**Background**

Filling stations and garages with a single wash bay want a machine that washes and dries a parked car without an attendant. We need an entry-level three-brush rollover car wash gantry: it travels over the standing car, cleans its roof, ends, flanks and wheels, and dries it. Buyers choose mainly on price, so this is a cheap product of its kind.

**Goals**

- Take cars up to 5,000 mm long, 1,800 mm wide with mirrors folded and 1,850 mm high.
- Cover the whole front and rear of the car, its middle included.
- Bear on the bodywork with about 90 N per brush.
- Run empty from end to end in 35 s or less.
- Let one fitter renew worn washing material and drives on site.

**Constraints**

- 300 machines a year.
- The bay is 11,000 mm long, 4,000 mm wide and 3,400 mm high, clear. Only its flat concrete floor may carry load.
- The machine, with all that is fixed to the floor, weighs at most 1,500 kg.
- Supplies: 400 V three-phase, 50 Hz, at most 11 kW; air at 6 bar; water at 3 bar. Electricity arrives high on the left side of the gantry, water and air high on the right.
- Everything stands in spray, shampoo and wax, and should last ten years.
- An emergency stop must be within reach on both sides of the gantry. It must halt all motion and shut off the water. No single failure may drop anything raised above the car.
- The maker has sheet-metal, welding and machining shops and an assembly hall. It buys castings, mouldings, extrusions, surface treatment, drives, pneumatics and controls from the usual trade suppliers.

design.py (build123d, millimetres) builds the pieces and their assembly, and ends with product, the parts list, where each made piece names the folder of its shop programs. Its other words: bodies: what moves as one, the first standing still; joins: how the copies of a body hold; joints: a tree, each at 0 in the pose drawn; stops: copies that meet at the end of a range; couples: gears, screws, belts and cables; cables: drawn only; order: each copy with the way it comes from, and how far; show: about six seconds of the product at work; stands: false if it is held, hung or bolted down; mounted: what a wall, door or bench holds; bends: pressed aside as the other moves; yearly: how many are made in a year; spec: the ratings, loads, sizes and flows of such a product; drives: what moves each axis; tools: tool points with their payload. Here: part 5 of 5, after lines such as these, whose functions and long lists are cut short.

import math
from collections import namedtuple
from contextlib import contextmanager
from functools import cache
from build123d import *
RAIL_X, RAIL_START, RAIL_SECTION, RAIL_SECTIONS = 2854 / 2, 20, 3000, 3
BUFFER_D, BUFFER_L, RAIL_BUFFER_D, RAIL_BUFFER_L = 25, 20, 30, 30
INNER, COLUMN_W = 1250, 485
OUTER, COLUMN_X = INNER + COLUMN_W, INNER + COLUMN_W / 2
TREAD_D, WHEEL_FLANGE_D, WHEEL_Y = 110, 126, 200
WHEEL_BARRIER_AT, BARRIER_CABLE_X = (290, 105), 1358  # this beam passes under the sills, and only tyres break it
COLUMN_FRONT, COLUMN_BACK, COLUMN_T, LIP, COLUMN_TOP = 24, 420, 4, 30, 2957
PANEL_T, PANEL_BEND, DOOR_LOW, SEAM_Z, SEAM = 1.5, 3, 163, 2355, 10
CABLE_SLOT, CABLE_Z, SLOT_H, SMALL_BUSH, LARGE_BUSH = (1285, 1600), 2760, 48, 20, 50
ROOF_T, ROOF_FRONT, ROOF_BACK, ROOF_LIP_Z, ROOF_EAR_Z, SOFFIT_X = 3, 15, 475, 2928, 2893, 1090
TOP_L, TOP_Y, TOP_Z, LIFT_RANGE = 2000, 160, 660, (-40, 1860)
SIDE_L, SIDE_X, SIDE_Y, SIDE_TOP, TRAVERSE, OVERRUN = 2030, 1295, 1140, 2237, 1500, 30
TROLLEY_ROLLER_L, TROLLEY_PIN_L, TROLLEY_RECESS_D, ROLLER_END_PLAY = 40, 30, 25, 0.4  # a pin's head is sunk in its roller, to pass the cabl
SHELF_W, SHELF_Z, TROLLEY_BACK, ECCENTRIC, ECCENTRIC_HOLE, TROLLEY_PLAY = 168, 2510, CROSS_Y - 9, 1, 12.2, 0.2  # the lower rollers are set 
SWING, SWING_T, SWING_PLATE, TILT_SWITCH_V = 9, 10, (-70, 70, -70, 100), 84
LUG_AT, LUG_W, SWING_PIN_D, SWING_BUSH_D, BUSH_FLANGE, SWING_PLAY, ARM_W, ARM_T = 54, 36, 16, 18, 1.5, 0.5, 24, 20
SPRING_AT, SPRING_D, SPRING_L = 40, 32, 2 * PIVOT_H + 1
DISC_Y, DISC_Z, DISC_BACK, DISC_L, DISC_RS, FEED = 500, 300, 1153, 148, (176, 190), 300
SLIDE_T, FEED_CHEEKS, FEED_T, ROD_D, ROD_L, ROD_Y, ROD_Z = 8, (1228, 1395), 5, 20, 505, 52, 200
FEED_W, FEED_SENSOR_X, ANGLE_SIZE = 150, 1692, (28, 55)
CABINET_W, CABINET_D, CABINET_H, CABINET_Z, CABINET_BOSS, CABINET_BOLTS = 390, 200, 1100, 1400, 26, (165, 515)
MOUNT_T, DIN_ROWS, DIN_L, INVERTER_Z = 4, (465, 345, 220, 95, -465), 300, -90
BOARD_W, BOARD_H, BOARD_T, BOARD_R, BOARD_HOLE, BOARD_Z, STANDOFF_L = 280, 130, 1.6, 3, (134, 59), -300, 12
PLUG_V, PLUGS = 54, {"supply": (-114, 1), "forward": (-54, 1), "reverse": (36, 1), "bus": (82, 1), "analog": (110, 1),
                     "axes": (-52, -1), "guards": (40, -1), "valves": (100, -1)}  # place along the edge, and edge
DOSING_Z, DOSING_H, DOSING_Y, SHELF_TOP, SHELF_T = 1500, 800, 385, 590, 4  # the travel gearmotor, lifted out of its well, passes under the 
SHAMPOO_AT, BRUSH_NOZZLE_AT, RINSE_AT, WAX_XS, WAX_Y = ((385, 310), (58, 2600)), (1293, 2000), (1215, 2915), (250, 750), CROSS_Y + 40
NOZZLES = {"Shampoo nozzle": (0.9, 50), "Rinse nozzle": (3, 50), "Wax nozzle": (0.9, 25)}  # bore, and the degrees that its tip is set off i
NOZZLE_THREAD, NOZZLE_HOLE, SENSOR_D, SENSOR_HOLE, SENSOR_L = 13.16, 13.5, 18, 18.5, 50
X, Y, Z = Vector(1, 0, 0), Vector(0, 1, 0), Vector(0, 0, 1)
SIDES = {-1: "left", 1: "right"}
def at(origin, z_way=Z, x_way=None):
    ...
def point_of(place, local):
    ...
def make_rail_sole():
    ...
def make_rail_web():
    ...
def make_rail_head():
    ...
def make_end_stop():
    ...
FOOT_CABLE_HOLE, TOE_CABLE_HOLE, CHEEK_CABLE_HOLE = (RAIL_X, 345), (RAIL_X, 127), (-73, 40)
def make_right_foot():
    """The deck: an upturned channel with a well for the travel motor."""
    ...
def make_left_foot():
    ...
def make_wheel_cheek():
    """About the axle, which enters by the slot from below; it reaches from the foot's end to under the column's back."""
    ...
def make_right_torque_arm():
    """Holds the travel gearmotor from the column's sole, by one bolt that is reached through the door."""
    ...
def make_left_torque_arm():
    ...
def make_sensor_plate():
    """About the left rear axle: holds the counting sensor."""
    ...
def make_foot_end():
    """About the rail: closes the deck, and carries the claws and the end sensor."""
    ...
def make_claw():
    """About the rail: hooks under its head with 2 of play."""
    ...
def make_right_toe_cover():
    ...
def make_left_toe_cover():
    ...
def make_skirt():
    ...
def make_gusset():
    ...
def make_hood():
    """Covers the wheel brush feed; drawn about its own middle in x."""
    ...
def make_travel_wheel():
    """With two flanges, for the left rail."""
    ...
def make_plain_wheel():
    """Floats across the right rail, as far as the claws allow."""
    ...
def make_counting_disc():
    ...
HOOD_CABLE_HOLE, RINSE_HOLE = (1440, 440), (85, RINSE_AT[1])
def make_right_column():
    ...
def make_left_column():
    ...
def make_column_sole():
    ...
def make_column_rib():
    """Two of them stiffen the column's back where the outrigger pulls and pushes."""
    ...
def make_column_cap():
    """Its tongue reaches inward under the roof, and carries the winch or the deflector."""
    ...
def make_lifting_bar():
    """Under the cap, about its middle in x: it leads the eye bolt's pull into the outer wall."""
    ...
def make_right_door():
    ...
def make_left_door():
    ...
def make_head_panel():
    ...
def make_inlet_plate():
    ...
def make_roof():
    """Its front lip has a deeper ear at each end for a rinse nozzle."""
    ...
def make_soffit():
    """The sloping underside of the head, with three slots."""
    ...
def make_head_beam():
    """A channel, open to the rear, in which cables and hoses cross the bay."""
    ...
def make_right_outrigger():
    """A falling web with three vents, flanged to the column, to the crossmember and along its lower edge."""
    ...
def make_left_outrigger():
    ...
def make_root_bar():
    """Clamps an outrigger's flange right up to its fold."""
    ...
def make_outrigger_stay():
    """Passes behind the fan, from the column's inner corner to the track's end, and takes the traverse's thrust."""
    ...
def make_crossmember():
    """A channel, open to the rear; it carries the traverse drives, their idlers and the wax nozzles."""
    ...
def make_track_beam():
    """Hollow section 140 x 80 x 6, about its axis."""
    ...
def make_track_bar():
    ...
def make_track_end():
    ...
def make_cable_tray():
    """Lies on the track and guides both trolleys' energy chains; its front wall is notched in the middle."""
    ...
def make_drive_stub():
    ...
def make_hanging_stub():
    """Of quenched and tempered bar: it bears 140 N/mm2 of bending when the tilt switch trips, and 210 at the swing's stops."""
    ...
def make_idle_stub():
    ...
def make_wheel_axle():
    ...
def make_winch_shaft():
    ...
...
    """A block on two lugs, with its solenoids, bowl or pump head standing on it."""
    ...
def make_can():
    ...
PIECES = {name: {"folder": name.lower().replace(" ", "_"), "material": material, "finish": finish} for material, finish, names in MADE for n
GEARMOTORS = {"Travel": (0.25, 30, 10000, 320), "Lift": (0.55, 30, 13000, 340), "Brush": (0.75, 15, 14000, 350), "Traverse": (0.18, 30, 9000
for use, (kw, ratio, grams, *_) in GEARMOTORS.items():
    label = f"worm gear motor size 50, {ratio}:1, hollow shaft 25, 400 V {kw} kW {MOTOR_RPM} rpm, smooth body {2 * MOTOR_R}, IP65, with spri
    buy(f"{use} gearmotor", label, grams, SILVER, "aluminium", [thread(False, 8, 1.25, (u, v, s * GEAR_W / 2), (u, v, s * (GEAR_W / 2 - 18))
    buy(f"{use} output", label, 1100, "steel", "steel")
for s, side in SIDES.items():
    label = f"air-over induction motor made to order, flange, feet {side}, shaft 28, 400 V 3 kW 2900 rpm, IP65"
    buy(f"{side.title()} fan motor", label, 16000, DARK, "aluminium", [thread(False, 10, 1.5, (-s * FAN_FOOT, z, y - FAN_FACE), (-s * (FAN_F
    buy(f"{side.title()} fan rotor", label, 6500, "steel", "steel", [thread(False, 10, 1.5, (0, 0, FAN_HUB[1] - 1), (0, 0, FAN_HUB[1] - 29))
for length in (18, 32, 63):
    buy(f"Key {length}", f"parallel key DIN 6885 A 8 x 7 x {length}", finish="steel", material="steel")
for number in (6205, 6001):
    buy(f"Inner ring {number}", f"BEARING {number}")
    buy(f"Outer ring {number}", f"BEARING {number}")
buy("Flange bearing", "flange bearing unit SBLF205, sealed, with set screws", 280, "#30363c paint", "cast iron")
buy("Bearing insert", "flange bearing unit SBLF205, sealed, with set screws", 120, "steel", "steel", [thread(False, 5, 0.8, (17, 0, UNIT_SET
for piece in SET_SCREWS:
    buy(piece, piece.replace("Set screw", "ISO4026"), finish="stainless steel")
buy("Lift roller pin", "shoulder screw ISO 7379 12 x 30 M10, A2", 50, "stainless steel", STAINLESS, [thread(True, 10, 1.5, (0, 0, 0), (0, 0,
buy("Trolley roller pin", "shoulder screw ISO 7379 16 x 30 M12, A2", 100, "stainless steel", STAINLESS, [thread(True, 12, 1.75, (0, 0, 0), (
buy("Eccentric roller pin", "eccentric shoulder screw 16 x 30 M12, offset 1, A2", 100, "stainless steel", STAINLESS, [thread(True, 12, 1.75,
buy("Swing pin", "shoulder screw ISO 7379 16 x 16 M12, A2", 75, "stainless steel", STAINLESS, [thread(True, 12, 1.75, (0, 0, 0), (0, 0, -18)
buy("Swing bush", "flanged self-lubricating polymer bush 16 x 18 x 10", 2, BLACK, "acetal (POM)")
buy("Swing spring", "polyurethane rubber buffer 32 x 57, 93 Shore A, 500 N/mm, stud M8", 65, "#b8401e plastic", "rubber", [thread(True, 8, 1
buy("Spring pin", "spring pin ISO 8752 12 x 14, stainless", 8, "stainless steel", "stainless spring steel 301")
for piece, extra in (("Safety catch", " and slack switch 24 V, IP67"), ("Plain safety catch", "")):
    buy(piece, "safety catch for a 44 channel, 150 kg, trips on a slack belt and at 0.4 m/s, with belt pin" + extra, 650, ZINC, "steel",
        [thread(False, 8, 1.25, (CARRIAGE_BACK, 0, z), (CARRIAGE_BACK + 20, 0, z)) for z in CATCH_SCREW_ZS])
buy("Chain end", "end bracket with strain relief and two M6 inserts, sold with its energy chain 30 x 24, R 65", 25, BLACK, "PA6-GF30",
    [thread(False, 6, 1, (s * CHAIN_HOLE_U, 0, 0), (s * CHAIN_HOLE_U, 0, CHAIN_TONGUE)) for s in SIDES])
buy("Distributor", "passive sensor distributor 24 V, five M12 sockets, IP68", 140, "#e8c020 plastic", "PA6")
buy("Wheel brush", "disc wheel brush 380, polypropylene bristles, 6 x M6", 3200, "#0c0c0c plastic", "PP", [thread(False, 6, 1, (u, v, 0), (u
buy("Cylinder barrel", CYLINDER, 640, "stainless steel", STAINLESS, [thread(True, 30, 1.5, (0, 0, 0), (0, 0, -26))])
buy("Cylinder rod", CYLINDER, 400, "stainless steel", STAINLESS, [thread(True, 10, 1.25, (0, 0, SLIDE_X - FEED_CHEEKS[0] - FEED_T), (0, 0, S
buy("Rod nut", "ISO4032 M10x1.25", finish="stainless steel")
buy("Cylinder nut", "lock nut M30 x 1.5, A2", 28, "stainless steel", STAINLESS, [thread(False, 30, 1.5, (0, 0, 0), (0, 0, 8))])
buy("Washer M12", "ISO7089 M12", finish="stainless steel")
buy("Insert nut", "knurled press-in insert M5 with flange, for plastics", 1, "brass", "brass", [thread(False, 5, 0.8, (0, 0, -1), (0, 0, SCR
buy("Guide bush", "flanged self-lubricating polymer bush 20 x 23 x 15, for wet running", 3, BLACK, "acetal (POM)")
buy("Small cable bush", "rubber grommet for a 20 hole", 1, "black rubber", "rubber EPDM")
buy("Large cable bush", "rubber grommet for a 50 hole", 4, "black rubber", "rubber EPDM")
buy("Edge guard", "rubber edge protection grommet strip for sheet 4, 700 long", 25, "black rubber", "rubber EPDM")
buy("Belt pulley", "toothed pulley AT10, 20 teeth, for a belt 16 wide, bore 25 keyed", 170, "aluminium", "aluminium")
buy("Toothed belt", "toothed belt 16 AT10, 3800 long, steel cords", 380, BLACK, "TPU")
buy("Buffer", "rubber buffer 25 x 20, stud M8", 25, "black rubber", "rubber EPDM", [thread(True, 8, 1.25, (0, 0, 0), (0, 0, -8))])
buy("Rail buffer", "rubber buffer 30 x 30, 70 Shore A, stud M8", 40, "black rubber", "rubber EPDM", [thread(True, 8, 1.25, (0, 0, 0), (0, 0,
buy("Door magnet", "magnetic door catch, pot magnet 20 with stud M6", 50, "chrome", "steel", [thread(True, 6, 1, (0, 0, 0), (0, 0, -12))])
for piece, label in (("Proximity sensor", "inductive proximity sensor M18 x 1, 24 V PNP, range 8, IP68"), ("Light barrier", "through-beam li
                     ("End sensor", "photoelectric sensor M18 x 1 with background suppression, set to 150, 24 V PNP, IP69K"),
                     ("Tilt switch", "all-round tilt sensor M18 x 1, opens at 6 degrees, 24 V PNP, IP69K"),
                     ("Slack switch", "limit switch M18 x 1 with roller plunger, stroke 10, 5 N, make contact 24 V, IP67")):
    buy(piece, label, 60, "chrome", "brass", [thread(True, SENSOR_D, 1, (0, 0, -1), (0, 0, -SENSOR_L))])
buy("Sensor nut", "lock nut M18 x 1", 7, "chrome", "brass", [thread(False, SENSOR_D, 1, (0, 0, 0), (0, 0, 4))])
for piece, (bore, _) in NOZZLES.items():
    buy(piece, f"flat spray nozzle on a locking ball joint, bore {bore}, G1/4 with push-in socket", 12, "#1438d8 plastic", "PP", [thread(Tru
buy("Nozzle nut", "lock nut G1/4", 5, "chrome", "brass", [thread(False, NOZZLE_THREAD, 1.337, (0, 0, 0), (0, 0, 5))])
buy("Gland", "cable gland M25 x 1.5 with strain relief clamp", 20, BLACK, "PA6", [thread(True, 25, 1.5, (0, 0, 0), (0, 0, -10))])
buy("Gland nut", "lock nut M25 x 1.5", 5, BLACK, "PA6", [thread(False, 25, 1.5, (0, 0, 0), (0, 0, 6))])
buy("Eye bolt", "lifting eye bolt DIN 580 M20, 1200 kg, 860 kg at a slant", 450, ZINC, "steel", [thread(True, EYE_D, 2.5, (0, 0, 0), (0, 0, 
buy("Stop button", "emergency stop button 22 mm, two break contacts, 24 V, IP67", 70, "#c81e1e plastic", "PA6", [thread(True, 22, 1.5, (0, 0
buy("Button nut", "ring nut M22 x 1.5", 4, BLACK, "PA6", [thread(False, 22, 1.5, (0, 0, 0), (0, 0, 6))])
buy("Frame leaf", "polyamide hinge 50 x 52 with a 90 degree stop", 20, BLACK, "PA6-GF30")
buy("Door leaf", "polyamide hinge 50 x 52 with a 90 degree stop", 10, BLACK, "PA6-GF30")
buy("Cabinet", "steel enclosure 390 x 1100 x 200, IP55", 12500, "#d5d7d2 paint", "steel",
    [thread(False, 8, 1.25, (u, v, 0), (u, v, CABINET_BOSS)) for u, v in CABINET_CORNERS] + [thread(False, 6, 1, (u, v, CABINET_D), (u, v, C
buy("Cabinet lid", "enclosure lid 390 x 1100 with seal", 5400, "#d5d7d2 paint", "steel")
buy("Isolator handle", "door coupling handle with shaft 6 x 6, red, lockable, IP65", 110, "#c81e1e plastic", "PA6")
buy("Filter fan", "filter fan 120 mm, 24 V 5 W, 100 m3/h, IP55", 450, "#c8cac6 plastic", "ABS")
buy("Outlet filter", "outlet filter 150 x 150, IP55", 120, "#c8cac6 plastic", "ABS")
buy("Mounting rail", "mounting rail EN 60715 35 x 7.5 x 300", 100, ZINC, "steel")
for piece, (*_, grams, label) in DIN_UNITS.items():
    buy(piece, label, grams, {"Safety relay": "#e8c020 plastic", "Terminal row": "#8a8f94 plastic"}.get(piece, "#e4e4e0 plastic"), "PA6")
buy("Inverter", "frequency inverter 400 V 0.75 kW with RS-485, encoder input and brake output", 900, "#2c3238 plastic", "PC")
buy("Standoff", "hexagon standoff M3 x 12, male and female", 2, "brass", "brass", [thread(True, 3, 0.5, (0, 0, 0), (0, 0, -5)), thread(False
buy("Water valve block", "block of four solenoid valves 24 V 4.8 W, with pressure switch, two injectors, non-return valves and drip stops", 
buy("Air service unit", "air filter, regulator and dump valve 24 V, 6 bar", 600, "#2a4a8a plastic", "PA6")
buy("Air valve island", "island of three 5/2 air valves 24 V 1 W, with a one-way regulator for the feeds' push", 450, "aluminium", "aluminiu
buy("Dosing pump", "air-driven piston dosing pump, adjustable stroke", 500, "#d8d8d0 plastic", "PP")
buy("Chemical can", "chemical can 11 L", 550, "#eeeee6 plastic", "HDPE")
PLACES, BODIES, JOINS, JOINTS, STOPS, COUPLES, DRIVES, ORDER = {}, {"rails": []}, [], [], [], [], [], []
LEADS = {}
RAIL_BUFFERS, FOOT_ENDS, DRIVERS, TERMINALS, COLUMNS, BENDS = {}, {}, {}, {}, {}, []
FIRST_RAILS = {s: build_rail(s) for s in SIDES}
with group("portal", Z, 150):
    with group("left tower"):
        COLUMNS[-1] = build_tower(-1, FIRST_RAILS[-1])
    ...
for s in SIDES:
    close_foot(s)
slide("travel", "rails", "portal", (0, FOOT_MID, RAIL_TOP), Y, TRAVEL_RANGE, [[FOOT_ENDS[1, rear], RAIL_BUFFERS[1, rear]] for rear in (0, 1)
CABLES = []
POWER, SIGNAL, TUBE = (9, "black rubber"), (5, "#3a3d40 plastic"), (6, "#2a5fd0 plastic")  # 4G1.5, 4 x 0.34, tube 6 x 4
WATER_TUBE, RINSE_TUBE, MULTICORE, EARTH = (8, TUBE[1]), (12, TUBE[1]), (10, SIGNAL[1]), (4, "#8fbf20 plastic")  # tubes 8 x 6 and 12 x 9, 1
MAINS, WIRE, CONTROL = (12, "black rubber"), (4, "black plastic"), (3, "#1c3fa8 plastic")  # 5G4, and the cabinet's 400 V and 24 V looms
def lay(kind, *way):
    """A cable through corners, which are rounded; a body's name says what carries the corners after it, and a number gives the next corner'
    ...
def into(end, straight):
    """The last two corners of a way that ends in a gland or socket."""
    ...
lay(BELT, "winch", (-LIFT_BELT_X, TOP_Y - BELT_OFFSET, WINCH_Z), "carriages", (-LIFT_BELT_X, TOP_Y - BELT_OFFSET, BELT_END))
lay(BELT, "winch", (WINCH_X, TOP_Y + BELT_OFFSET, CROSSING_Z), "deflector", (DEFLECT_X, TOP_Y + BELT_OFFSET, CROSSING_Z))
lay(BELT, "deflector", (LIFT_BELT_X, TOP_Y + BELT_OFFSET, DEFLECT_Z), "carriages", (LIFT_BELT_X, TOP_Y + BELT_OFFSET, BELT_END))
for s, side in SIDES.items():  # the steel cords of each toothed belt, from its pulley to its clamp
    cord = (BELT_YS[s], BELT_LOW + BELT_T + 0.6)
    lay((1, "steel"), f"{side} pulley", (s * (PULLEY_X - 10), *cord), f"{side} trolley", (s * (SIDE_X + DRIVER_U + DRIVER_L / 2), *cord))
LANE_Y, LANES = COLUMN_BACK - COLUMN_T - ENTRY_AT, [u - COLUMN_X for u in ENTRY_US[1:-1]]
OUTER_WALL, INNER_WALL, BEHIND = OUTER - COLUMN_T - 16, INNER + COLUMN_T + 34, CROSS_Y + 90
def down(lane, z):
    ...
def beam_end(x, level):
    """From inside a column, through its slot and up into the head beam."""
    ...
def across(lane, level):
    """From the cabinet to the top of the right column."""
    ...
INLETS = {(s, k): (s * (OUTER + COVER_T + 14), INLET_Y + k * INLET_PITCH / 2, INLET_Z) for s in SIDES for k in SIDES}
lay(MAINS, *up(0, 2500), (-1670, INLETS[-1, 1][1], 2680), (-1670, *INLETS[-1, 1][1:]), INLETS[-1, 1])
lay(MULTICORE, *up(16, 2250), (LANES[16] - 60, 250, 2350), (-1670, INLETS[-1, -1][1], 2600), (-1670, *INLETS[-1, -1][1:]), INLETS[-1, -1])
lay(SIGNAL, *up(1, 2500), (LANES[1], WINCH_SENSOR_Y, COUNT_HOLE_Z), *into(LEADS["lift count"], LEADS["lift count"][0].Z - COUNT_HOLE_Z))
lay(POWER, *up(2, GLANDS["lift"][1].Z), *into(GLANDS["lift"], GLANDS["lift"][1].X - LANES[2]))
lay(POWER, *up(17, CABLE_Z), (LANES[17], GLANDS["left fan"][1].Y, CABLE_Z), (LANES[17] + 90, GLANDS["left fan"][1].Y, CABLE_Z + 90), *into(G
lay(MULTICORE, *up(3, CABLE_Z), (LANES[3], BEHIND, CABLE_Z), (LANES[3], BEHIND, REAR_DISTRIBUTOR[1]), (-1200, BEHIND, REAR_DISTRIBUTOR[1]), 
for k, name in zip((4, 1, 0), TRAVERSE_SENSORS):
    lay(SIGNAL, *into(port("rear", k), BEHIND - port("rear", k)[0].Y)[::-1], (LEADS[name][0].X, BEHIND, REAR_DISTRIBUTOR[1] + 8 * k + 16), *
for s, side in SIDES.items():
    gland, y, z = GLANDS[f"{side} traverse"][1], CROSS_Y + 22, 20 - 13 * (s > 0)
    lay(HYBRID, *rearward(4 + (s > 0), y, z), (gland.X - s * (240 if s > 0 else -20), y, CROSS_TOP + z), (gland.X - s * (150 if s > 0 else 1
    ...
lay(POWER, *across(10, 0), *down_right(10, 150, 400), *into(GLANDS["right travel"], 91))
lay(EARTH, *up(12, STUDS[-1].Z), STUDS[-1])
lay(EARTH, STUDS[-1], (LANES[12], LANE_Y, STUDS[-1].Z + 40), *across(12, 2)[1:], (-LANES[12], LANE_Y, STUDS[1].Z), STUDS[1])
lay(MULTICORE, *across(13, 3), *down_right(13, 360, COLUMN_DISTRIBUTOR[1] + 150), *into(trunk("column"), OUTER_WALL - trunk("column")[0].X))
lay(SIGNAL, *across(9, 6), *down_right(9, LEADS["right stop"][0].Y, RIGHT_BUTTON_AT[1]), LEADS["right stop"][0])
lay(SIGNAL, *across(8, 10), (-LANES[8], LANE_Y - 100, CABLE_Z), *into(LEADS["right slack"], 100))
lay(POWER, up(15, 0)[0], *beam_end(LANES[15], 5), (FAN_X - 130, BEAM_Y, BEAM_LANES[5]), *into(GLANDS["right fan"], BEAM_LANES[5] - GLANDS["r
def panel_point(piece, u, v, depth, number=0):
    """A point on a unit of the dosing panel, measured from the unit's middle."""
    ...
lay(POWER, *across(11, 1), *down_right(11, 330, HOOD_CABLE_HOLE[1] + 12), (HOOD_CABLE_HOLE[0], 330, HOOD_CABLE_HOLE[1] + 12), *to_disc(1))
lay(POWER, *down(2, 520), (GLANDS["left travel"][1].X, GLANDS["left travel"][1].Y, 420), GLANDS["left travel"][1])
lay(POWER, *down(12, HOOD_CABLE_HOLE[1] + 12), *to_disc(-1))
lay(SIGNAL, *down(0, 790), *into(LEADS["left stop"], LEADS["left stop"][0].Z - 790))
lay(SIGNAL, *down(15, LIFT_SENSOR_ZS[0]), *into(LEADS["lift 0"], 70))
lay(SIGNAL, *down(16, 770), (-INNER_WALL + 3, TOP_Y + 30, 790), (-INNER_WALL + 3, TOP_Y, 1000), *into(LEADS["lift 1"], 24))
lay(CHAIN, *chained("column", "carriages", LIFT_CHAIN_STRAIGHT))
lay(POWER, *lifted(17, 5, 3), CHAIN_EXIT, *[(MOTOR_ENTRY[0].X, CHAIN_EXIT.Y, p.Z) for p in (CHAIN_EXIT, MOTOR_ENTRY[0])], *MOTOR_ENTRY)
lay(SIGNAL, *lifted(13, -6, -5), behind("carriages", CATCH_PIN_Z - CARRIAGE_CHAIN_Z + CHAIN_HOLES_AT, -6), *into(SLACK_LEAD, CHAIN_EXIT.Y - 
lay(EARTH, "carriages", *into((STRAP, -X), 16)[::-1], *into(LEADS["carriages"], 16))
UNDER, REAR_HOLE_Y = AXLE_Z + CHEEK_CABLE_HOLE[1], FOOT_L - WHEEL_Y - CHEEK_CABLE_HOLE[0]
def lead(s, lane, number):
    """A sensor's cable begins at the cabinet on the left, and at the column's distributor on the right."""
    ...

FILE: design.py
for s, side in SIDES.items():
    front, rear, x = LEADS[f"{side} front end"], LEADS[f"{side} rear end"], s * (RAIL_X - 6)
    lay(SIGNAL, *lead(s, 14, 0), (s * RAIL_X, WHEEL_Y, 430), *into(LEADS[f"{side} barrier"], 100))
    lay(SIGNAL, *lead(s, 11, 1), (s * RAIL_X, WHEEL_BARRIER_AT[0], 390), (s * BARRIER_CABLE_X, WHEEL_BARRIER_AT[0], 260), *into(LEADS[f"{side} wheel barrier"], BARRIER_CABLE_X - INNER - SENSOR_L + 6))
    lay(SIGNAL, *lead(s, 8, 2), (s * RAIL_X, 320, 370), (s * RAIL_X, TOE_CABLE_HOLE[1], 260), *into(front, TOE_CABLE_HOLE[1] - front[0].Y))
    lay(SIGNAL, *lead(s, 10, 3), (x, FOOT_CABLE_HOLE[1], 260), (x, FOOT_CABLE_HOLE[1], UNDER), (x, 450, UNDER), (s * (RAIL_X + 90), 520, UNDER), (s * (RAIL_X + 90), REAR_HOLE_Y, UNDER),
        (s * RAIL_X, REAR_HOLE_Y, UNDER), *into(rear, rear[0].Y - REAR_HOLE_Y))
    lay(SIGNAL, *lead(s, 1, 4), (s * FEED_SENSOR_X, LANE_Y, 300), *into(LEADS[f"{side} feed back"], LEADS[f"{side} feed back"][0].Y - LANE_Y))
lay(SIGNAL, *down(9, 420), (-6 - RAIL_X, FOOT_CABLE_HOLE[1], 260), (-6 - RAIL_X, FOOT_CABLE_HOLE[1], UNDER), (-6 - RAIL_X, 440, UNDER), (-OUTER_WALL, 460, UNDER), *into(LEADS["travel count"], OUTER_WALL + LEADS["travel count"][0].X))

# The dosing panel: the valves' cable, which is looped on to the air valves, then water, chemicals and air.
WATER, AIR, ISLAND, PUMP = "Water valve block", "Air service unit", "Air valve island", "Dosing pump"
lay(MULTICORE, *across(14, 4), (-LANES[14], LANE_Y, 2000), panel_point(WATER, -82.5, 160, 32), panel_point(WATER, -82.5, 80, 32))
lay(SIGNAL, *into((panel_point(WATER, 27.5, 80, 32), Z), 40)[::-1], panel_point(WATER, 52, 120, 85), panel_point(WATER, 52, -60, 85), *into((panel_point(ISLAND, -33, 60, 32), Z), 50))
lay(SIGNAL, *into((panel_point(WATER, -27.5, 80, 32), Z), 40)[::-1], panel_point(WATER, -60, 120, 75), panel_point(WATER, -130, 120, 75), *into((panel_point(AIR, -28, 30, 32), Z), 120))
lay((16, "#2a5fd0 plastic"), INLETS[1, 1], (1650, *INLETS[1, 1][1:]), (1672, 290, 2050), *into((panel_point(WATER, 110, 0, 30), X), 70))
lay((10, TUBE[1]), INLETS[1, -1], (1675, *INLETS[1, -1][1:]), (1690, 240, 1950), *into((panel_point(AIR, 0, 0, 60), -Y), 70))
lay(TUBE, panel_point(AIR, 35, 0, 30), panel_point(ISLAND, -50, 0, 30))
for k, s in enumerate(SIDES):
    can = Vector(COLUMN_X + s * 97, 350, SHELF_TOP + 10)
    lay(TUBE, can, can + Z * 400, *into((panel_point(PUMP, 0, -30, 35, k), -Z), 80))
    lay(TUBE, *into((panel_point(ISLAND, s * 10, -30, 32), -Z), 40)[::-1], *into((panel_point(PUMP, 0, 110, 32, k), Z), 40))
    lay(TUBE, *into((panel_point(PUMP, -s * 35, 0, 45, k), X * -s), 30)[::-1], panel_point(PUMP, -s * 65, 100, 85, k), panel_point(WATER, s * 8, -130, 85), *into((panel_point(WATER, s * 8, -30, 45), -Z), 50))


def outlet(piece, u, depth, x, z):
    """From a port in a unit's front face to a lane of its own."""
    mouth = panel_point(piece, u, 0, 60)
    return mouth, mouth - Y * depth, (x, mouth.Y - depth, z)


def tube_across(lane, level):
    x = INNER + 41 + 12 * lane
    return (x, LANE_Y, 2500), *beam_end(x, level), *beam_end(-x, level)[::-1]


def shampoo(s, *feed):
    """Down the column's inner corner to the lowest nozzle, with tees to the other two."""
    x, y, corner = s * BRUSH_NOZZLE_AT[0], SHAMPOO_AT[0][0], (s * (INNER + 20), COLUMN_BACK - 15)
    low, high, rear = (LEADS[f"{SIDES[s]} shampoo {k}"] for k in range(3))
    lay(WATER_TUBE, *feed, (x, y, 2100), (*corner, 1960), (*corner, 470), (x, y, 400), *into(low, 25))
    lay(WATER_TUBE, (x, y, 2150), (x, y - 100, 2150), (x, SHAMPOO_AT[1][0], 2300), *into(high, 25))
    lay(WATER_TUBE, (x, y - 50, 2150), *into(rear, rear[0].Y - y + 50))


shampoo(1, *outlet(WATER, -85, 30, 1350, 2200), (INNER + NOZZLE_TAIL + 25, SHAMPOO_AT[0][0], 2200))
shampoo(-1, *outlet(WATER, -30, 50, 1400, 2300), *tube_across(0, 9), (-INNER - 41, LANE_Y, 2200))
TEE = (RINSE_AT[0], 60, RINSE_AT[1])
lay(RINSE_TUBE, *outlet(WATER, 30, 70, 1480, 2400), (1480, *RINSE_HOLE), *into(LEADS["right rinse"], RINSE_HOLE[0] - LEADS["right rinse"][0].Y))
lay(RINSE_TUBE, TEE, (RINSE_AT[0] - 60, 60, RINSE_AT[1]), (SOFFIT_X + 10, 60, 2938), (-SOFFIT_X + 10, 75, 2938), (100 - RINSE_AT[0], 75, RINSE_AT[1]), *into(LEADS["left rinse"], 42))
WAX_LANE, WAX_DROP = 1560, 26
lay(WATER_TUBE, *outlet(WATER, 85, 40, WAX_LANE, 2400), (WAX_LANE, LANE_Y, CABLE_Z), (WAX_LANE, WAX_Y, CABLE_Z), (WAX_LANE - 400, WAX_Y, CABLE_Z), (WAX_LANE - 500, WAX_Y, LEADS["left wax 1"][0].Z + WAX_DROP), *into(LEADS["left wax 1"], WAX_DROP))
for name in ("left wax 0", "right wax 0", "right wax 1"):
    lay(WATER_TUBE, *into(LEADS[name], WAX_DROP))

def to_cylinder(s, rear, u):
    """Through the column's back to one end of a cylinder."""
    x, z = s * (HOOD_CABLE_HOLE[0] + u), HOOD_CABLE_HOLE[1] - 10
    boss = Vector(s * (FEED_CHEEKS[0] + (CYLINDER_ROOM[1] + 15 if rear else 26)), DISC_Y, ROD_Z + 19)
    return (x, LANE_Y - 30, z), (x, COLUMN_BACK + 30, z), (x, DISC_Y, ROD_Z + 130), *([] if rear else [(x - s * 70, DISC_Y, boss.Z + 19)]), boss + Z * (19 + 33 * rear), boss


for rear, u in enumerate((-8, 8)):
    x, z = HOOD_CABLE_HOLE[0] + 4 * u, HOOD_CABLE_HOLE[1] - 10
    lay(TUBE, *outlet(ISLAND, 2 * u + 20, 195 - 3 * u, x, 950), (x, 130 + 3 * u, z), *to_cylinder(1, rear, u))
    lay(TUBE, *outlet(ISLAND, 2 * u - 20, 90 + rear * 12, x, 2300), *tube_across(1 + rear, 8 - rear), (-INNER - 53 - 12 * rear, LANE_Y, 2300), (-INNER - 22, 240 + u, 2050), (-INNER - 22, 240 + u, 700),
        (-HOOD_CABLE_HOLE[0] - u, 240 + u, z), *to_cylinder(-1, rear, u))


def terminal(name, side, u=0):
    """Where a wire enters a unit in the cabinet, from above (1) or below (-1)."""
    point, half = TERMINALS[name]
    return point + X * u + Z * side * half, Z * side


def link(kind, upper, lower, u=0, v=0):
    lay(kind, *into(terminal(upper, -1, u), 10)[::-1], *into(terminal(lower, 1, v), 10))


def loom(kind, start, end, lane, depth):
    """Out to the side of the mounting plate, along it, and in again."""
    a, b = (point + way * 18 for point, way in (start, end))
    side, y = lane - COLUMN_X, COLUMN_BACK - COLUMN_T - CABINET_BOSS - depth
    lay(kind, start[0], a, (side, y, a.Z), (side, y, b.Z), b, end[0])


def bridge(kind, start, end):
    """Between two units of one row."""
    lay(kind, *into(start, 20)[::-1], *into(end, 20))


link(WIRE, "Terminal row-1", "Isolator-1", -120)
bridge(WIRE, terminal("Isolator-1", -1), terminal("Residual current breaker-1", -1, -20))
bridge(CONTROL, terminal("Residual current breaker-1", 1, 20), terminal("Supply fuse-1", 1))
bridge(CONTROL, terminal("Supply fuse-1", -1), terminal("Power supply-1", -1, -18))
bridge(CONTROL, terminal("Power supply-1", -1, 5), terminal("Safety relay-1", -1))
link(CONTROL, "Terminal row-1", "Safety relay-1", 60)
# All drives are fed through both contactors, one after the other, and then by a comb bar to the breakers.
loom(WIRE, terminal("Residual current breaker-1", 1, -20), terminal("Contactor-1", 1, -10), -164, 52)
bridge(WIRE, terminal("Contactor-1", -1, 10), terminal("Contactor-2", -1, -10))
loom(WIRE, terminal("Contactor-2", 1), terminal("Motor breaker-1", 1, -12), -172, 28)
for k in range(1, 6):
    bridge(WIRE, terminal(f"Motor breaker-{k}", 1, 8), terminal(f"Motor breaker-{k + 1}", 1, -8))
    lay(WIRE, *into(terminal(f"Motor breaker-{k + 1}", -1, 14 if k > 3 else -14), 15)[::-1], *into(terminal(f"Starter-{k}", 1), 13))
bridge(WIRE, terminal("Starter-5", 1, 2), terminal("Starter-6", 1, 5))
loom(WIRE, terminal("Motor breaker-1", -1), terminal("Inverter-1", 1, -20), -156, 70)
for k in range(3):
    loom(WIRE, terminal(f"Starter-{k + 1}", -1), terminal("Terminal row-1", -1, -135 + 6 * k), -184, 16 + 10 * k)
    loom(WIRE, terminal(f"Starter-{k + 4}", -1), terminal(f"Power transducer-{k + 1}", -1), 156 + 6 * k, 20 + 8 * k)
    link(WIRE, "Terminal row-1", f"Power transducer-{k + 1}", 85 + 18 * k)
    bridge(WIRE, terminal(f"Inverter-{k + 1}", 1, 25), terminal(f"Inverter-{k + 2}", 1, -25))
    bridge(CONTROL, terminal(f"Inverter-{k + 1}", -1, 30), terminal(f"Inverter-{k + 2}", -1, -30))
for k in range(4):
    s = -1 if k < 2 else 1
    loom(WIRE, terminal(f"Inverter-{k + 1}", -1, s * 15), terminal("Terminal row-1", -1, s * (105 + 8 * (k % 2) + 22 * (s > 0))), s * 176, 30 + 14 * (k % 2))
loom(WIRE, terminal("Terminal row-1", -1, -90), terminal("Terminal row-2", 1, -125), -184, 50)
lay(EARTH, *into(terminal("Terminal row-2", 1, 120), 30)[::-1], (120 - COLUMN_X, COLUMN_BACK - COLUMN_T - CABINET_D, CABINET_Z + DIN_ROWS[-1] + 80))  # to the lid
BOARD_FACE = at((-COLUMN_X, COLUMN_BACK - COLUMN_T - CABINET_BOSS - MOUNT_T - STANDOFF_L - BOARD_T, CABINET_Z + BOARD_Z), -Y, X)
plug = {name: (point_of(BOARD_FACE, (u, edge * (PLUG_V + 3), 4)), Z * edge) for name, (u, edge) in PLUGS.items()}
loom(CONTROL, (plug["supply"][0] + X * 5, Z), terminal("Power supply-1", -1, -5), -168, 14)
loom(CONTROL, (plug["supply"][0] - X * 5, Z), terminal("Safety relay-1", 1, -6), -176, 14)  # the coils and valves are fed through the relay
loom(CONTROL, plug["forward"], terminal("Starter-1", -1, -7), -170, 60)
loom(CONTROL, plug["reverse"], terminal("Starter-6", -1, 7), 170, 60)
for k in range(3, 6):
    bridge(CONTROL, terminal(f"Starter-{k}", -1, 7), terminal(f"Starter-{k + 1}", -1, 7))
for k in range(1, 6):
    bridge(CONTROL, terminal(f"Starter-{k}", -1, -7), terminal(f"Starter-{k + 1}", -1, -7))
loom(CONTROL, plug["analog"], terminal("Power transducer-3", -1, 6), 184, 14)
loom(CONTROL, terminal("Safety relay-1", -1, 6), terminal("Contactor-1", -1, -16), -158, 40)
bridge(CONTROL, terminal("Contactor-1", -1, -6), terminal("Contactor-2", -1, 12))
lay(CONTROL, *into(plug["bus"], 20)[::-1], *into(terminal("Inverter-3", -1), 20))
for name in ("axes", "guards", "valves"):
    lay(CONTROL, *into(plug[name], 20)[::-1], *into(terminal("Terminal row-2", 1, PLUGS[name][0]), 20))
FAN_LEAD = Vector(-COLUMN_X, COLUMN_BACK - COLUMN_T - CABINET_D + 20, CABINET_Z + FILTER_VS[0] - FILTER_W / 2 + 1)
lay(SIGNAL, *into((FAN_LEAD, -Z), 20)[::-1], *into(terminal("Terminal row-2", 1), 20))


def copies(piece, shape):
    return [place * shape for place in PLACES[piece]]


if __name__ == "__main__":
    assembly = Compound(children=[
        *copies("Rail sole", make_rail_sole()),  # Rail sole
        *copies("Rail web", make_rail_web()),  # Rail web
        *copies("Rail head", make_rail_head()),  # Rail head
        *copies("End stop", make_end_stop()),  # End stop
        *copies("Left foot", make_left_foot()),  # Left foot
        *copies("Foot end", make_foot_end()),  # Foot end
        *copies("Wheel cheek", make_wheel_cheek()),  # Wheel cheek
        *copies("Sensor plate", make_sensor_plate()),  # Sensor plate
        *copies("Gusset", make_gusset()),  # Gusset
        *copies("Wheel axle", make_wheel_axle()),  # Wheel axle
        *copies("Travel wheel", make_travel_wheel()),  # Travel wheel
        *copies("Wheel spacer", make_spacer("Wheel spacer")),  # Wheel spacer
        *copies("Counting disc", make_counting_disc()),  # Counting disc
        *copies("Left column", make_left_column()),  # Left column
        *copies("Column sole", make_column_sole()),  # Column sole
        *copies("Column rib", make_column_rib()),  # Column rib
        *copies("Column cap", make_column_cap()),  # Column cap
        *copies("Feed guide", make_feed_guide()),  # Feed guide
        *copies("Drive stub", make_drive_stub()),  # Drive stub
        *copies("End washer", make_end_washer()),  # End washer
        *copies("Feed plate", make_feed_plate()),  # Feed plate
        *copies("Feed rod", make_feed_rod()),  # Feed rod
        *copies("Brush hub", make_brush_hub()),  # Brush hub
        *copies("Inlet plate", make_inlet_plate()),  # Inlet plate
        *copies("Mounting plate", make_mounting_plate()),  # Mounting plate
        *copies("Control board", make_control_board()),  # Control board
        *copies("Head beam", make_head_beam()),  # Head beam
        *copies("Right foot", make_right_foot()),  # Right foot
        *copies("Right column", make_right_column()),  # Right column
        *copies("Dosing panel", make_dosing_panel()),  # Dosing panel
        *copies("Can shelf", make_can_shelf()),  # Can shelf
        *copies("Winch bracket", make_winch_bracket()),  # Winch bracket
        *copies("Winch cheek", make_winch_cheek()),  # Winch cheek
        *copies("Winch drum", make_winch_drum()),  # Winch drum
        *copies("Winch shaft", make_winch_shaft()),  # Winch shaft
        *copies("Soffit", make_soffit()),  # Soffit
        *copies("Roof", make_roof()),  # Roof
        *copies("Deflector bracket", make_deflector_bracket()),  # Deflector bracket
        *copies("Belt idler", make_belt_idler()),  # Belt idler
        *copies("Idler sleeve", make_spacer("Idler sleeve")),  # Idler sleeve
        *copies("Short idler spacer", make_short_idler_spacer()),  # Short idler spacer
        *copies("Long idler spacer", make_long_idler_spacer()),  # Long idler spacer
        *copies("Left fan bracket", make_left_fan_bracket()),  # Left fan bracket
        *copies("Left brace", make_left_brace()),  # Left brace
        *copies("Inlet guard", make_inlet_guard()),  # Inlet guard
        *copies("Inlet cone", make_inlet_cone()),  # Inlet cone
        *copies("Impeller hub", make_impeller_hub()),  # Impeller hub
        *copies("Impeller disc", make_impeller_disc()),  # Impeller disc
        *copies("Impeller blade", make_impeller_blade()),  # Impeller blade
        *copies("Impeller shroud", make_impeller_shroud()),  # Impeller shroud
        *copies("Scroll", make_scroll()),  # Scroll
        *copies("Scroll cover", make_scroll_cover()),  # Scroll cover
        *copies("Outlet cheek", make_outlet_cheek()),  # Outlet cheek
        *copies("Outlet face", make_outlet_face()),  # Outlet face
        *copies("Right fan bracket", make_right_fan_bracket()),  # Right fan bracket
        *copies("Right brace", make_right_brace()),  # Right brace
        *copies("Top core", make_top_core()),  # Top core
        *copies("Top keder", make_top_keder()),  # Top keder
        *copies("Comb", make_comb()),  # Comb
        *copies("Idle stub", make_idle_stub()),  # Idle stub
        *copies("Idle hub", make_idle_hub()),  # Idle hub
        *copies("Idle housing", make_idle_housing()),  # Idle housing
        *copies("Outer ring spacer", make_spacer("Outer ring spacer")),  # Outer ring spacer
        *copies("Carriage", make_carriage()),  # Carriage
        *copies("Lift roller", make_lift_roller()),  # Lift roller
        *copies("Lift guide", make_lift_guide()),  # Lift guide
        *copies("Stop block", make_stop_block()),  # Stop block
        *copies("Hood", make_hood()),  # Hood
        *copies("Left outrigger", make_left_outrigger()),  # Left outrigger
        *copies("Track beam", make_track_beam()),  # Track beam
        *copies("Track bar", make_track_bar()),  # Track bar
        *copies("Track end", make_track_end()),  # Track end
        *copies("Right outrigger", make_right_outrigger()),  # Right outrigger
        *copies("Hanging stub", make_hanging_stub()),  # Hanging stub
        *copies("Side core", make_side_core()),  # Side core
        *copies("Side keder", make_side_keder()),  # Side keder
        *copies("Band comb", make_band_comb()),  # Band comb
        *copies("Core cap", make_core_cap()),  # Core cap
        *copies("Hanger housing", make_hanger_housing()),  # Hanger housing
        *copies("Bearing sleeve", make_spacer("Bearing sleeve")),  # Bearing sleeve
        *copies("Trolley", make_trolley()),  # Trolley
        *copies("Belt driver", make_belt_driver()),  # Belt driver
        *copies("Trolley roller", make_trolley_roller()),  # Trolley roller
        *copies("Crossmember", make_crossmember()),  # Crossmember
        *copies("Pulley shaft", make_pulley_shaft()),  # Pulley shaft
        *copies("Pulley spacer", make_spacer("Pulley spacer")),  # Pulley spacer
        *copies("Traverse clamp", make_traverse_clamp()),  # Traverse clamp
        *copies("Cable tray", make_cable_tray()),  # Cable tray
        *copies("Head panel", make_head_panel()),  # Head panel
        *copies("Left door", make_left_door()),  # Left door
        *copies("Right door", make_right_door()),  # Right door
        *copies("Claw", make_claw()),  # Claw
        *copies("Left toe cover", make_left_toe_cover()),  # Left toe cover
        *copies("Right toe cover", make_right_toe_cover()),  # Right toe cover
        *copies("Skirt", make_skirt()),  # Skirt
        *copies("Plain wheel", make_plain_wheel()),  # Plain wheel
        *copies("Left torque arm", make_left_torque_arm()),  # Left torque arm
        *copies("Right torque arm", make_right_torque_arm()),  # Right torque arm
        *copies("Guide angle", make_guide_angle()),  # Guide angle
        *copies("Lifting bar", make_lifting_bar()),  # Lifting bar
        *copies("Floating roller", make_floating_roller()),  # Floating roller
        *copies("Chain bracket", make_chain_bracket()),  # Chain bracket
        *copies("Root bar", make_root_bar()),  # Root bar
        *copies("Outrigger stay", make_outrigger_stay()),  # Outrigger stay
        *copies("Swing plate", make_swing_plate()),  # Swing plate
        *copies("Swing lug", make_swing_lug()),  # Swing lug
        *copies("Swing cross", make_swing_cross()),  # Swing cross
        *copies("Drive pad", make_drive_pad()),  # Drive pad
        *copies("Idler post", make_idler_post()),  # Idler post
        *copies("Tow arm", make_tow_arm()),  # Tow arm
        *copies("Buffer", make_stud_unit(BUFFER_D, BUFFER_L, 8, 8)),  # Buffer
        *copies("Rail buffer", make_stud_unit(RAIL_BUFFER_D, RAIL_BUFFER_L, 8, 8)),  # Rail buffer
        *copies("Large cable bush", make_cable_bush(LARGE_BUSH)),  # Large cable bush
        *copies("Small cable bush", make_cable_bush(SMALL_BUSH)),  # Small cable bush
        *copies("Sensor nut", make_nut(24, SENSOR_D, 4)),  # Sensor nut
        *copies("End sensor", make_sensor()),  # End sensor
        *copies("Key 63", make_key(63)),  # Key 63
        *copies("Flange bearing", make_flange_bearing()),  # Flange bearing
        *copies("Bearing insert", make_bearing_insert()),  # Bearing insert
        *copies("Set screw M5x5", make_set_screw(5, 5)),  # Set screw M5x5
        *copies("Travel gearmotor", make_gearmotor(GEARMOTORS["Travel"][3])),  # Travel gearmotor
        *copies("Travel output", make_gear_output()),  # Travel output
        *copies("Proximity sensor", make_sensor()),  # Proximity sensor
        *copies("Edge guard", make_edge_guard()),  # Edge guard
        *copies("Eye bolt", make_eye_bolt()),  # Eye bolt
        *copies("Guide bush", make_bush(ROD_D + 0.2, 23, 15, 30)),  # Guide bush
        *copies("Cylinder barrel", make_cylinder_barrel()),  # Cylinder barrel
        *copies("Cylinder rod", make_cylinder_rod()),  # Cylinder rod
        *copies("Cylinder nut", make_nut(36, 30, 8)),  # Cylinder nut
        *copies("Key 32", make_key(32)),  # Key 32
        *copies("Disc gearmotor", make_gearmotor(GEARMOTORS["Disc"][3])),  # Disc gearmotor
        *copies("Disc output", make_gear_output()),  # Disc output
        *copies("Rod nut", make_nut(16, 10, 8.4)),  # Rod nut
        *copies("Wheel brush", make_wheel_brush()),  # Wheel brush
        *copies("Gland", make_gland()),  # Gland
        *copies("Gland nut", make_nut(30, 25, 6)),  # Gland nut
        *copies("Cabinet", make_cabinet()),  # Cabinet
        *copies("Mounting rail", make_din_rail()),  # Mounting rail
        *copies("Terminal row", make_din_unit("Terminal row")),  # Terminal row
        *copies("Isolator", make_din_unit("Isolator")),  # Isolator
        *copies("Residual current breaker", make_din_unit("Residual current breaker")),  # Residual current breaker
        *copies("Supply fuse", make_din_unit("Supply fuse")),  # Supply fuse
        *copies("Power supply", make_din_unit("Power supply")),  # Power supply
        *copies("Safety relay", make_din_unit("Safety relay")),  # Safety relay
        *copies("Power transducer", make_din_unit("Power transducer")),  # Power transducer
        *copies("Motor breaker", make_din_unit("Motor breaker")),  # Motor breaker
        *copies("Contactor", make_din_unit("Contactor")),  # Contactor
        *copies("Starter", make_din_unit("Starter")),  # Starter
        *copies("Inverter", make_inverter()),  # Inverter
        *copies("Standoff", make_standoff()),  # Standoff
        *copies("Cabinet lid", make_cabinet_lid()),  # Cabinet lid
        *copies("Filter fan", make_filter(True)),  # Filter fan
        *copies("Outlet filter", make_filter(False)),  # Outlet filter
        *copies("Isolator handle", make_isolator_handle()),  # Isolator handle
        *copies("Water valve block", make_fluid_unit("Water valve block", 4, 36, 80)),  # Water valve block
        *copies("Air service unit", make_fluid_unit("Air service unit", 1, 44, -120)),  # Air service unit
        *copies("Air valve island", make_fluid_unit("Air valve island", 3, 20, 60)),  # Air valve island
        *copies("Dosing pump", make_fluid_unit("Dosing pump", 1, 50, 110)),  # Dosing pump
        *copies("Chemical can", make_can()),  # Chemical can
        *copies("Lift gearmotor", make_gearmotor(GEARMOTORS["Lift"][3])),  # Lift gearmotor
        *copies("Lift output", make_gear_output()),  # Lift output
        *copies("Set screw M6x8", make_set_screw(6, 8)),  # Set screw M6x8
        *copies("Outer ring 6001", make_bearing_ring(12, 28, 8, False)),  # Outer ring 6001
        *copies("Inner ring 6001", make_bearing_ring(12, 28, 8, True)),  # Inner ring 6001
        *copies("Shampoo nozzle", make_nozzle(*NOZZLES["Shampoo nozzle"])),  # Shampoo nozzle
        *copies("Rinse nozzle", make_nozzle(*NOZZLES["Rinse nozzle"])),  # Rinse nozzle
        *copies("Wax nozzle", make_nozzle(*NOZZLES["Wax nozzle"])),  # Wax nozzle
        *copies("Nozzle nut", make_nut(17, NOZZLE_THREAD, 5)),  # Nozzle nut
        *copies("Left fan motor", make_fan_motor(-1)),  # Left fan motor
        *copies("Left fan rotor", make_fan_rotor()),  # Left fan rotor
        *copies("Insert nut", make_insert_nut()),  # Insert nut
        *copies("Right fan motor", make_fan_motor(1)),  # Right fan motor
        *copies("Right fan rotor", make_fan_rotor()),  # Right fan rotor
        *copies("Brush gearmotor", make_gearmotor(GEARMOTORS["Brush"][3])),  # Brush gearmotor
        *copies("Brush output", make_gear_output()),  # Brush output
        *copies("Outer ring 6205", make_bearing_ring(25, 52, 15, False)),  # Outer ring 6205
        *copies("Inner ring 6205", make_bearing_ring(25, 52, 15, True)),  # Inner ring 6205
        *copies("Lift roller pin", make_shoulder_screw(12, 30, 10, 16, 18, 9)),  # Lift roller pin
        *copies("Light barrier", make_sensor()),  # Light barrier
        *copies("Stop button", make_stop_button()),  # Stop button
        *copies("Button nut", make_ring(22, 29, 6)),  # Button nut
        *copies("Trolley roller pin", make_shoulder_screw(16, TROLLEY_PIN_L, 12, 18, 24, 11)),  # Trolley roller pin
        *copies("Eccentric roller pin", make_shoulder_screw(16, TROLLEY_PIN_L, 12, 18, 24, 11, ECCENTRIC)),  # Eccentric roller pin
        *copies("Swing pin", make_shoulder_screw(SWING_PIN_D, 16, 12, 18, 24, 11)),  # Swing pin
        *copies("Swing bush", make_bush(SWING_PIN_D + 0.16, SWING_BUSH_D, SWING_T, 24)),  # Swing bush
        *copies("Swing spring", make_stud_unit(SPRING_D, SPRING_L, 8, 8)),  # Swing spring
        *copies("Tilt switch", make_sensor()),  # Tilt switch
        *copies("Spring pin", make_spring_pin()),  # Spring pin
        *copies("Safety catch", make_safety_catch()),  # Safety catch
        *copies("Plain safety catch", make_safety_catch()),  # Plain safety catch
        *copies("Slack switch", make_slack_switch()),  # Slack switch
        *copies("Chain end", make_chain_end()),  # Chain end
        *copies("Distributor", make_distributor()),  # Distributor
        *copies("Traverse gearmotor", make_gearmotor(GEARMOTORS["Traverse"][3])),  # Traverse gearmotor
        *copies("Traverse output", make_gear_output()),  # Traverse output
        *copies("Key 18", make_key(18)),  # Key 18
        *copies("Belt pulley", make_belt_pulley()),  # Belt pulley
        *copies("Washer M12", make_ring(13, 24, 2.5)),  # Washer M12
        *copies("Toothed belt", make_toothed_belt()),  # Toothed belt
        *copies("Door magnet", make_stud_unit(20, COLUMN_FRONT - PANEL_T, 6, 12)),  # Door magnet
        *copies("Door leaf", make_hinge_leaf(True)),  # Door leaf
        *copies("Frame leaf", make_hinge_leaf(False)),  # Frame leaf
        *copies("Hex bolt M8x20", make_screw("ISO4017", 8, 20)),  # Hex bolt M8x20
        *copies("Cap screw M8x20", make_screw("ISO4762", 8, 20)),  # Cap screw M8x20
        *copies("Hex bolt M10x25", make_screw("ISO4017", 10, 25)),  # Hex bolt M10x25
        *copies("Hex bolt M12x30", make_screw("ISO4017", 12, 30)),  # Hex bolt M12x30
        *copies("Lock nut M12", make_nut(18, 12, 10.8, 14.4)),  # Lock nut M12
        *copies("Button screw M6x16", make_screw("ISO7380", 6, 16)),  # Button screw M6x16
        *copies("Lock nut M6", make_nut(10, 6, 5.2, 7)),  # Lock nut M6
        *copies("Lock nut M8", make_nut(13, 8, 6.8, 9.2)),  # Lock nut M8
        *copies("Hex bolt M10x30", make_screw("ISO4017", 10, 30)),  # Hex bolt M10x30
        *copies("Cap screw M6x25", make_screw("ISO4762", 6, 25)),  # Cap screw M6x25
        *copies("Button screw M4x6", make_screw("ISO7380", 4, 6)),  # Button screw M4x6
        *copies("Button screw M4x8", make_screw("ISO7380", 4, 8)),  # Button screw M4x8
        *copies("Pan screw M3x6", make_screw("ISO7045", 3, 6)),  # Pan screw M3x6
        *copies("Cap screw M8x12", make_screw("ISO4762", 8, 12)),  # Cap screw M8x12
        *copies("Hex bolt M8x16", make_screw("ISO4017", 8, 16)),  # Hex bolt M8x16
        *copies("Button screw M6x12", make_screw("ISO7380", 6, 12)),  # Button screw M6x12
        *copies("Tapping screw 4.2x13", make_screw("TAPPING", 4.2, 13)),  # Tapping screw 4.2x13
        *copies("Lock nut M10", make_nut(16, 10, 8.4, 11.4)),  # Lock nut M10
        *copies("Tapping screw 4.8x16", make_screw("TAPPING", 4.8, 16)),  # Tapping screw 4.8x16
        *copies("Button screw M8x20", make_screw("ISO7380", 8, 20)),  # Button screw M8x20
        *copies("Hex bolt M12x120", make_screw("ISO4017", 12, 120)),  # Hex bolt M12x120
        *copies("Hex bolt M8x25", make_screw("ISO4017", 8, 25)),  # Hex bolt M8x25
        *copies("Button screw M5x12", make_screw("ISO7380", 5, 12)),  # Button screw M5x12
        *copies("Button screw M5x8", make_screw("ISO7380", 5, 8)),  # Button screw M5x8
        *copies("Nut M10", make_nut(16, 10, 8.4, 8.4)),  # Nut M10
        *copies("Cap screw M8x16", make_screw("ISO4762", 8, 16)),  # Cap screw M8x16
        *copies("Button screw M6x55", make_screw("ISO7380", 6, 55)),  # Button screw M6x55
        *copies("Button screw M6x50", make_screw("ISO7380", 6, 50)),  # Button screw M6x50
        *copies("Cap screw M6x20", make_screw("ISO4762", 6, 20)),  # Cap screw M6x20
        *copies("Cap screw M8x25", make_screw("ISO4762", 8, 25)),  # Cap screw M8x25
        *copies("Button screw M6x20", make_screw("ISO7380", 6, 20)),  # Button screw M6x20
        *copies("Jam nut M12", make_nut(18, 12, 6, 6)),  # Jam nut M12
        *copies("Button screw M4x16", make_screw("ISO7380", 4, 16)),  # Button screw M4x16
        *copies("Button screw M6x8", make_screw("ISO7380", 6, 8)),  # Button screw M6x8
        *copies("Button screw M4x10", make_screw("ISO7380", 4, 10)),  # Button screw M4x10
        *copies("Button screw M8x10", make_screw("ISO7380", 8, 10)),  # Button screw M8x10
        *copies("Hex bolt M10x16", make_screw("ISO4017", 10, 16)),  # Hex bolt M10x16
        *copies("Hex bolt M6x25", make_screw("ISO4017", 6, 25)),  # Hex bolt M6x25
        *copies("Countersunk screw M6x12", make_screw("ISO10642", 6, 12)),  # Countersunk screw M6x12
        *copies("Hex bolt M12x40", make_screw("ISO4017", 12, 40)),  # Hex bolt M12x40
        *copies("Cap screw M6x12", make_screw("ISO4762", 6, 12)),  # Cap screw M6x12
        *copies("Cap screw M8x35", make_screw("ISO4762", 8, 35)),  # Cap screw M8x35
    ])

BODY_DEPTH = {"rails": 0, "portal": 1, "carriages": 2, **{f"{side} {name}": depth for side in SIDES.values() for name, depth in (("trolley", 2), ("feed", 2), ("cross", 3), ("hanger", 4))}}
product = {
    "name": "Three-brush rollover car wash gantry",
    "yearly": 300,

    "pieces": PIECES,
    "bodies": BODIES,
    "joins": JOINS,
    # Both trolleys can pass the middle; the controller keeps them apart by their encoders.
    "joints": sorted(JOINTS, key=lambda joint: BODY_DEPTH[joint["on"]]),
    "stops": STOPS,
    "couples": COUPLES,
    "bends": BENDS,
    "drives": DRIVES,
    # A brush bears on the car with about 90 N.
    "tools": [{"on": "Top core-1", "at": [0, TOP_Y, TOP_Z], "payload_kg": 9},
              *[{"on": f"Side core-{k + 1}", "at": [s * SIDE_X, SIDE_Y, SIDE_TOP - SIDE_L / 2], "payload_kg": 9} for k, s in enumerate(SIDES)]],
    # Supply rails:
    #   400 V 3N~ 25 A: left gland, 5G4, terminals, isolator, residual current breaker, contactors 1 and 2 in series, six breakers.
    #   24 V 5 A: power supply behind its own 4 A fuse; feeds the safety relay, the control board, the cabinet's fan and all sensors.
    #   24 V switched, 3 A: from a fuse on the board to a contact of the safety relay, and back; feeds all starter coils and valves.
    #   Earth: from the terminals to the mounting rails, the cabinet's lid, a stud on each column, and by its cable to each motor;
    #     straps lead on from the brush motors to studs on the left carriage and the trolleys.
    # Drives, each on its own cable from the terminals:
    #   breaker 1, inverter 1: travel motors, 2 x 0.25 kW. Inverter 2: lift motor, 0.55 kW. These three come with their brakes on 7G1.
    #     Inverters 3 and 4: traverse motors, 0.18 kW; they count the encoders, which come with the brakes' wires on the hybrid cables. The board leads all four over RS-485.
    #   breakers 2 and 3, starters 1 and 2: fans, 3 kW. Breaker 4, starter 3: wheel brushes, 2 x 0.25 kW.
    #   breaker 5, starter 4: top brush. Breaker 6, starters 5 and 6: side brushes; 0.75 kW each, through a power transducer to an analog input.
    #   Each starter has a forward output of the board, and starters 3 to 6 a reverse output as well. Their gearmotors feed the brakes from their own terminals.
    # The second gland takes a 12-core cable to the operator's terminal in the hall, with its start, reset and stop buttons.
    # The hall's energy chain brings the supplies to the glands; it is left out
    # Stop circuit: that stop button and one on each column, two channels, to the safety relay. It drops both contactors and the
    #   switched 24 V: all brakes close, the water valves shut and the dump valve vents the air.
    # Sensors, each on 4 x 0.34; those on the right and at the rear come by a distributor and its trunk. The board's 20 inputs:
    #   axes: front ends, rear ends (both feet in series), travel count, two lift ends, lift count, two parked, middle, pressure switch;
    #   guards: two tilt switches, slack belts (both switches in series), two feeds drawn back, car barrier, wheel barrier, the relay's contact, two buttons.
    # Valves, on one 12-core cable: four for water, three for air, and the dump valve.
    # Water at 3 bar: shampoo 2 x 2.7 l/min and wax 3.6 on tube 8 x 6, rinse 19.6 l/min on tube 12 x 9. Tees and reducers are left out
    "cables": CABLES,
    "order": ORDER,
    "show": [
        {"move": {"lift": 1300, "travel": 900, "top brush": 720, "left brush": 720, "right brush": -720}, "seconds": 1.5, "steady": True},
        {"move": {"lift": 1500, "travel": 1400, "top brush": 1080, "left brush": 1080, "right brush": -1080, "left traverse": 790, "right traverse": 790}, "seconds": 1, "steady": True},
        {"move": {"travel": 1650, "top brush": 1260, "left brush": 1260, "right brush": -1260, "left cross": -3, "right cross": -3}, "seconds": 0.5, "steady": True},
        {"move": {"top brush": 1440, "left brush": 1440, "right brush": -1440, "left cross": 0, "right cross": 0}, "seconds": 0.5, "steady": True},
        {"move": {"travel": 2100, "top brush": 1800, "left brush": 1800, "right brush": -1800, "left traverse": 0, "right traverse": 0, "left feed": 250, "right feed": 250,
                  "left disc": 720, "right disc": 720}, "seconds": 1, "steady": True},
        {"move": {"travel": 0, "lift": 1750, "left feed": 0, "right feed": 0, "left fan": 1800, "right fan": -1800}, "seconds": 1.5, "steady": True},
    ],
    "stands": False,
    "mounted": [name for name in BODIES["rails"] if name.startswith("Rail sole")],
    "spec": {"grams": 1340000, "volts": 400, "watts": 11000},
}
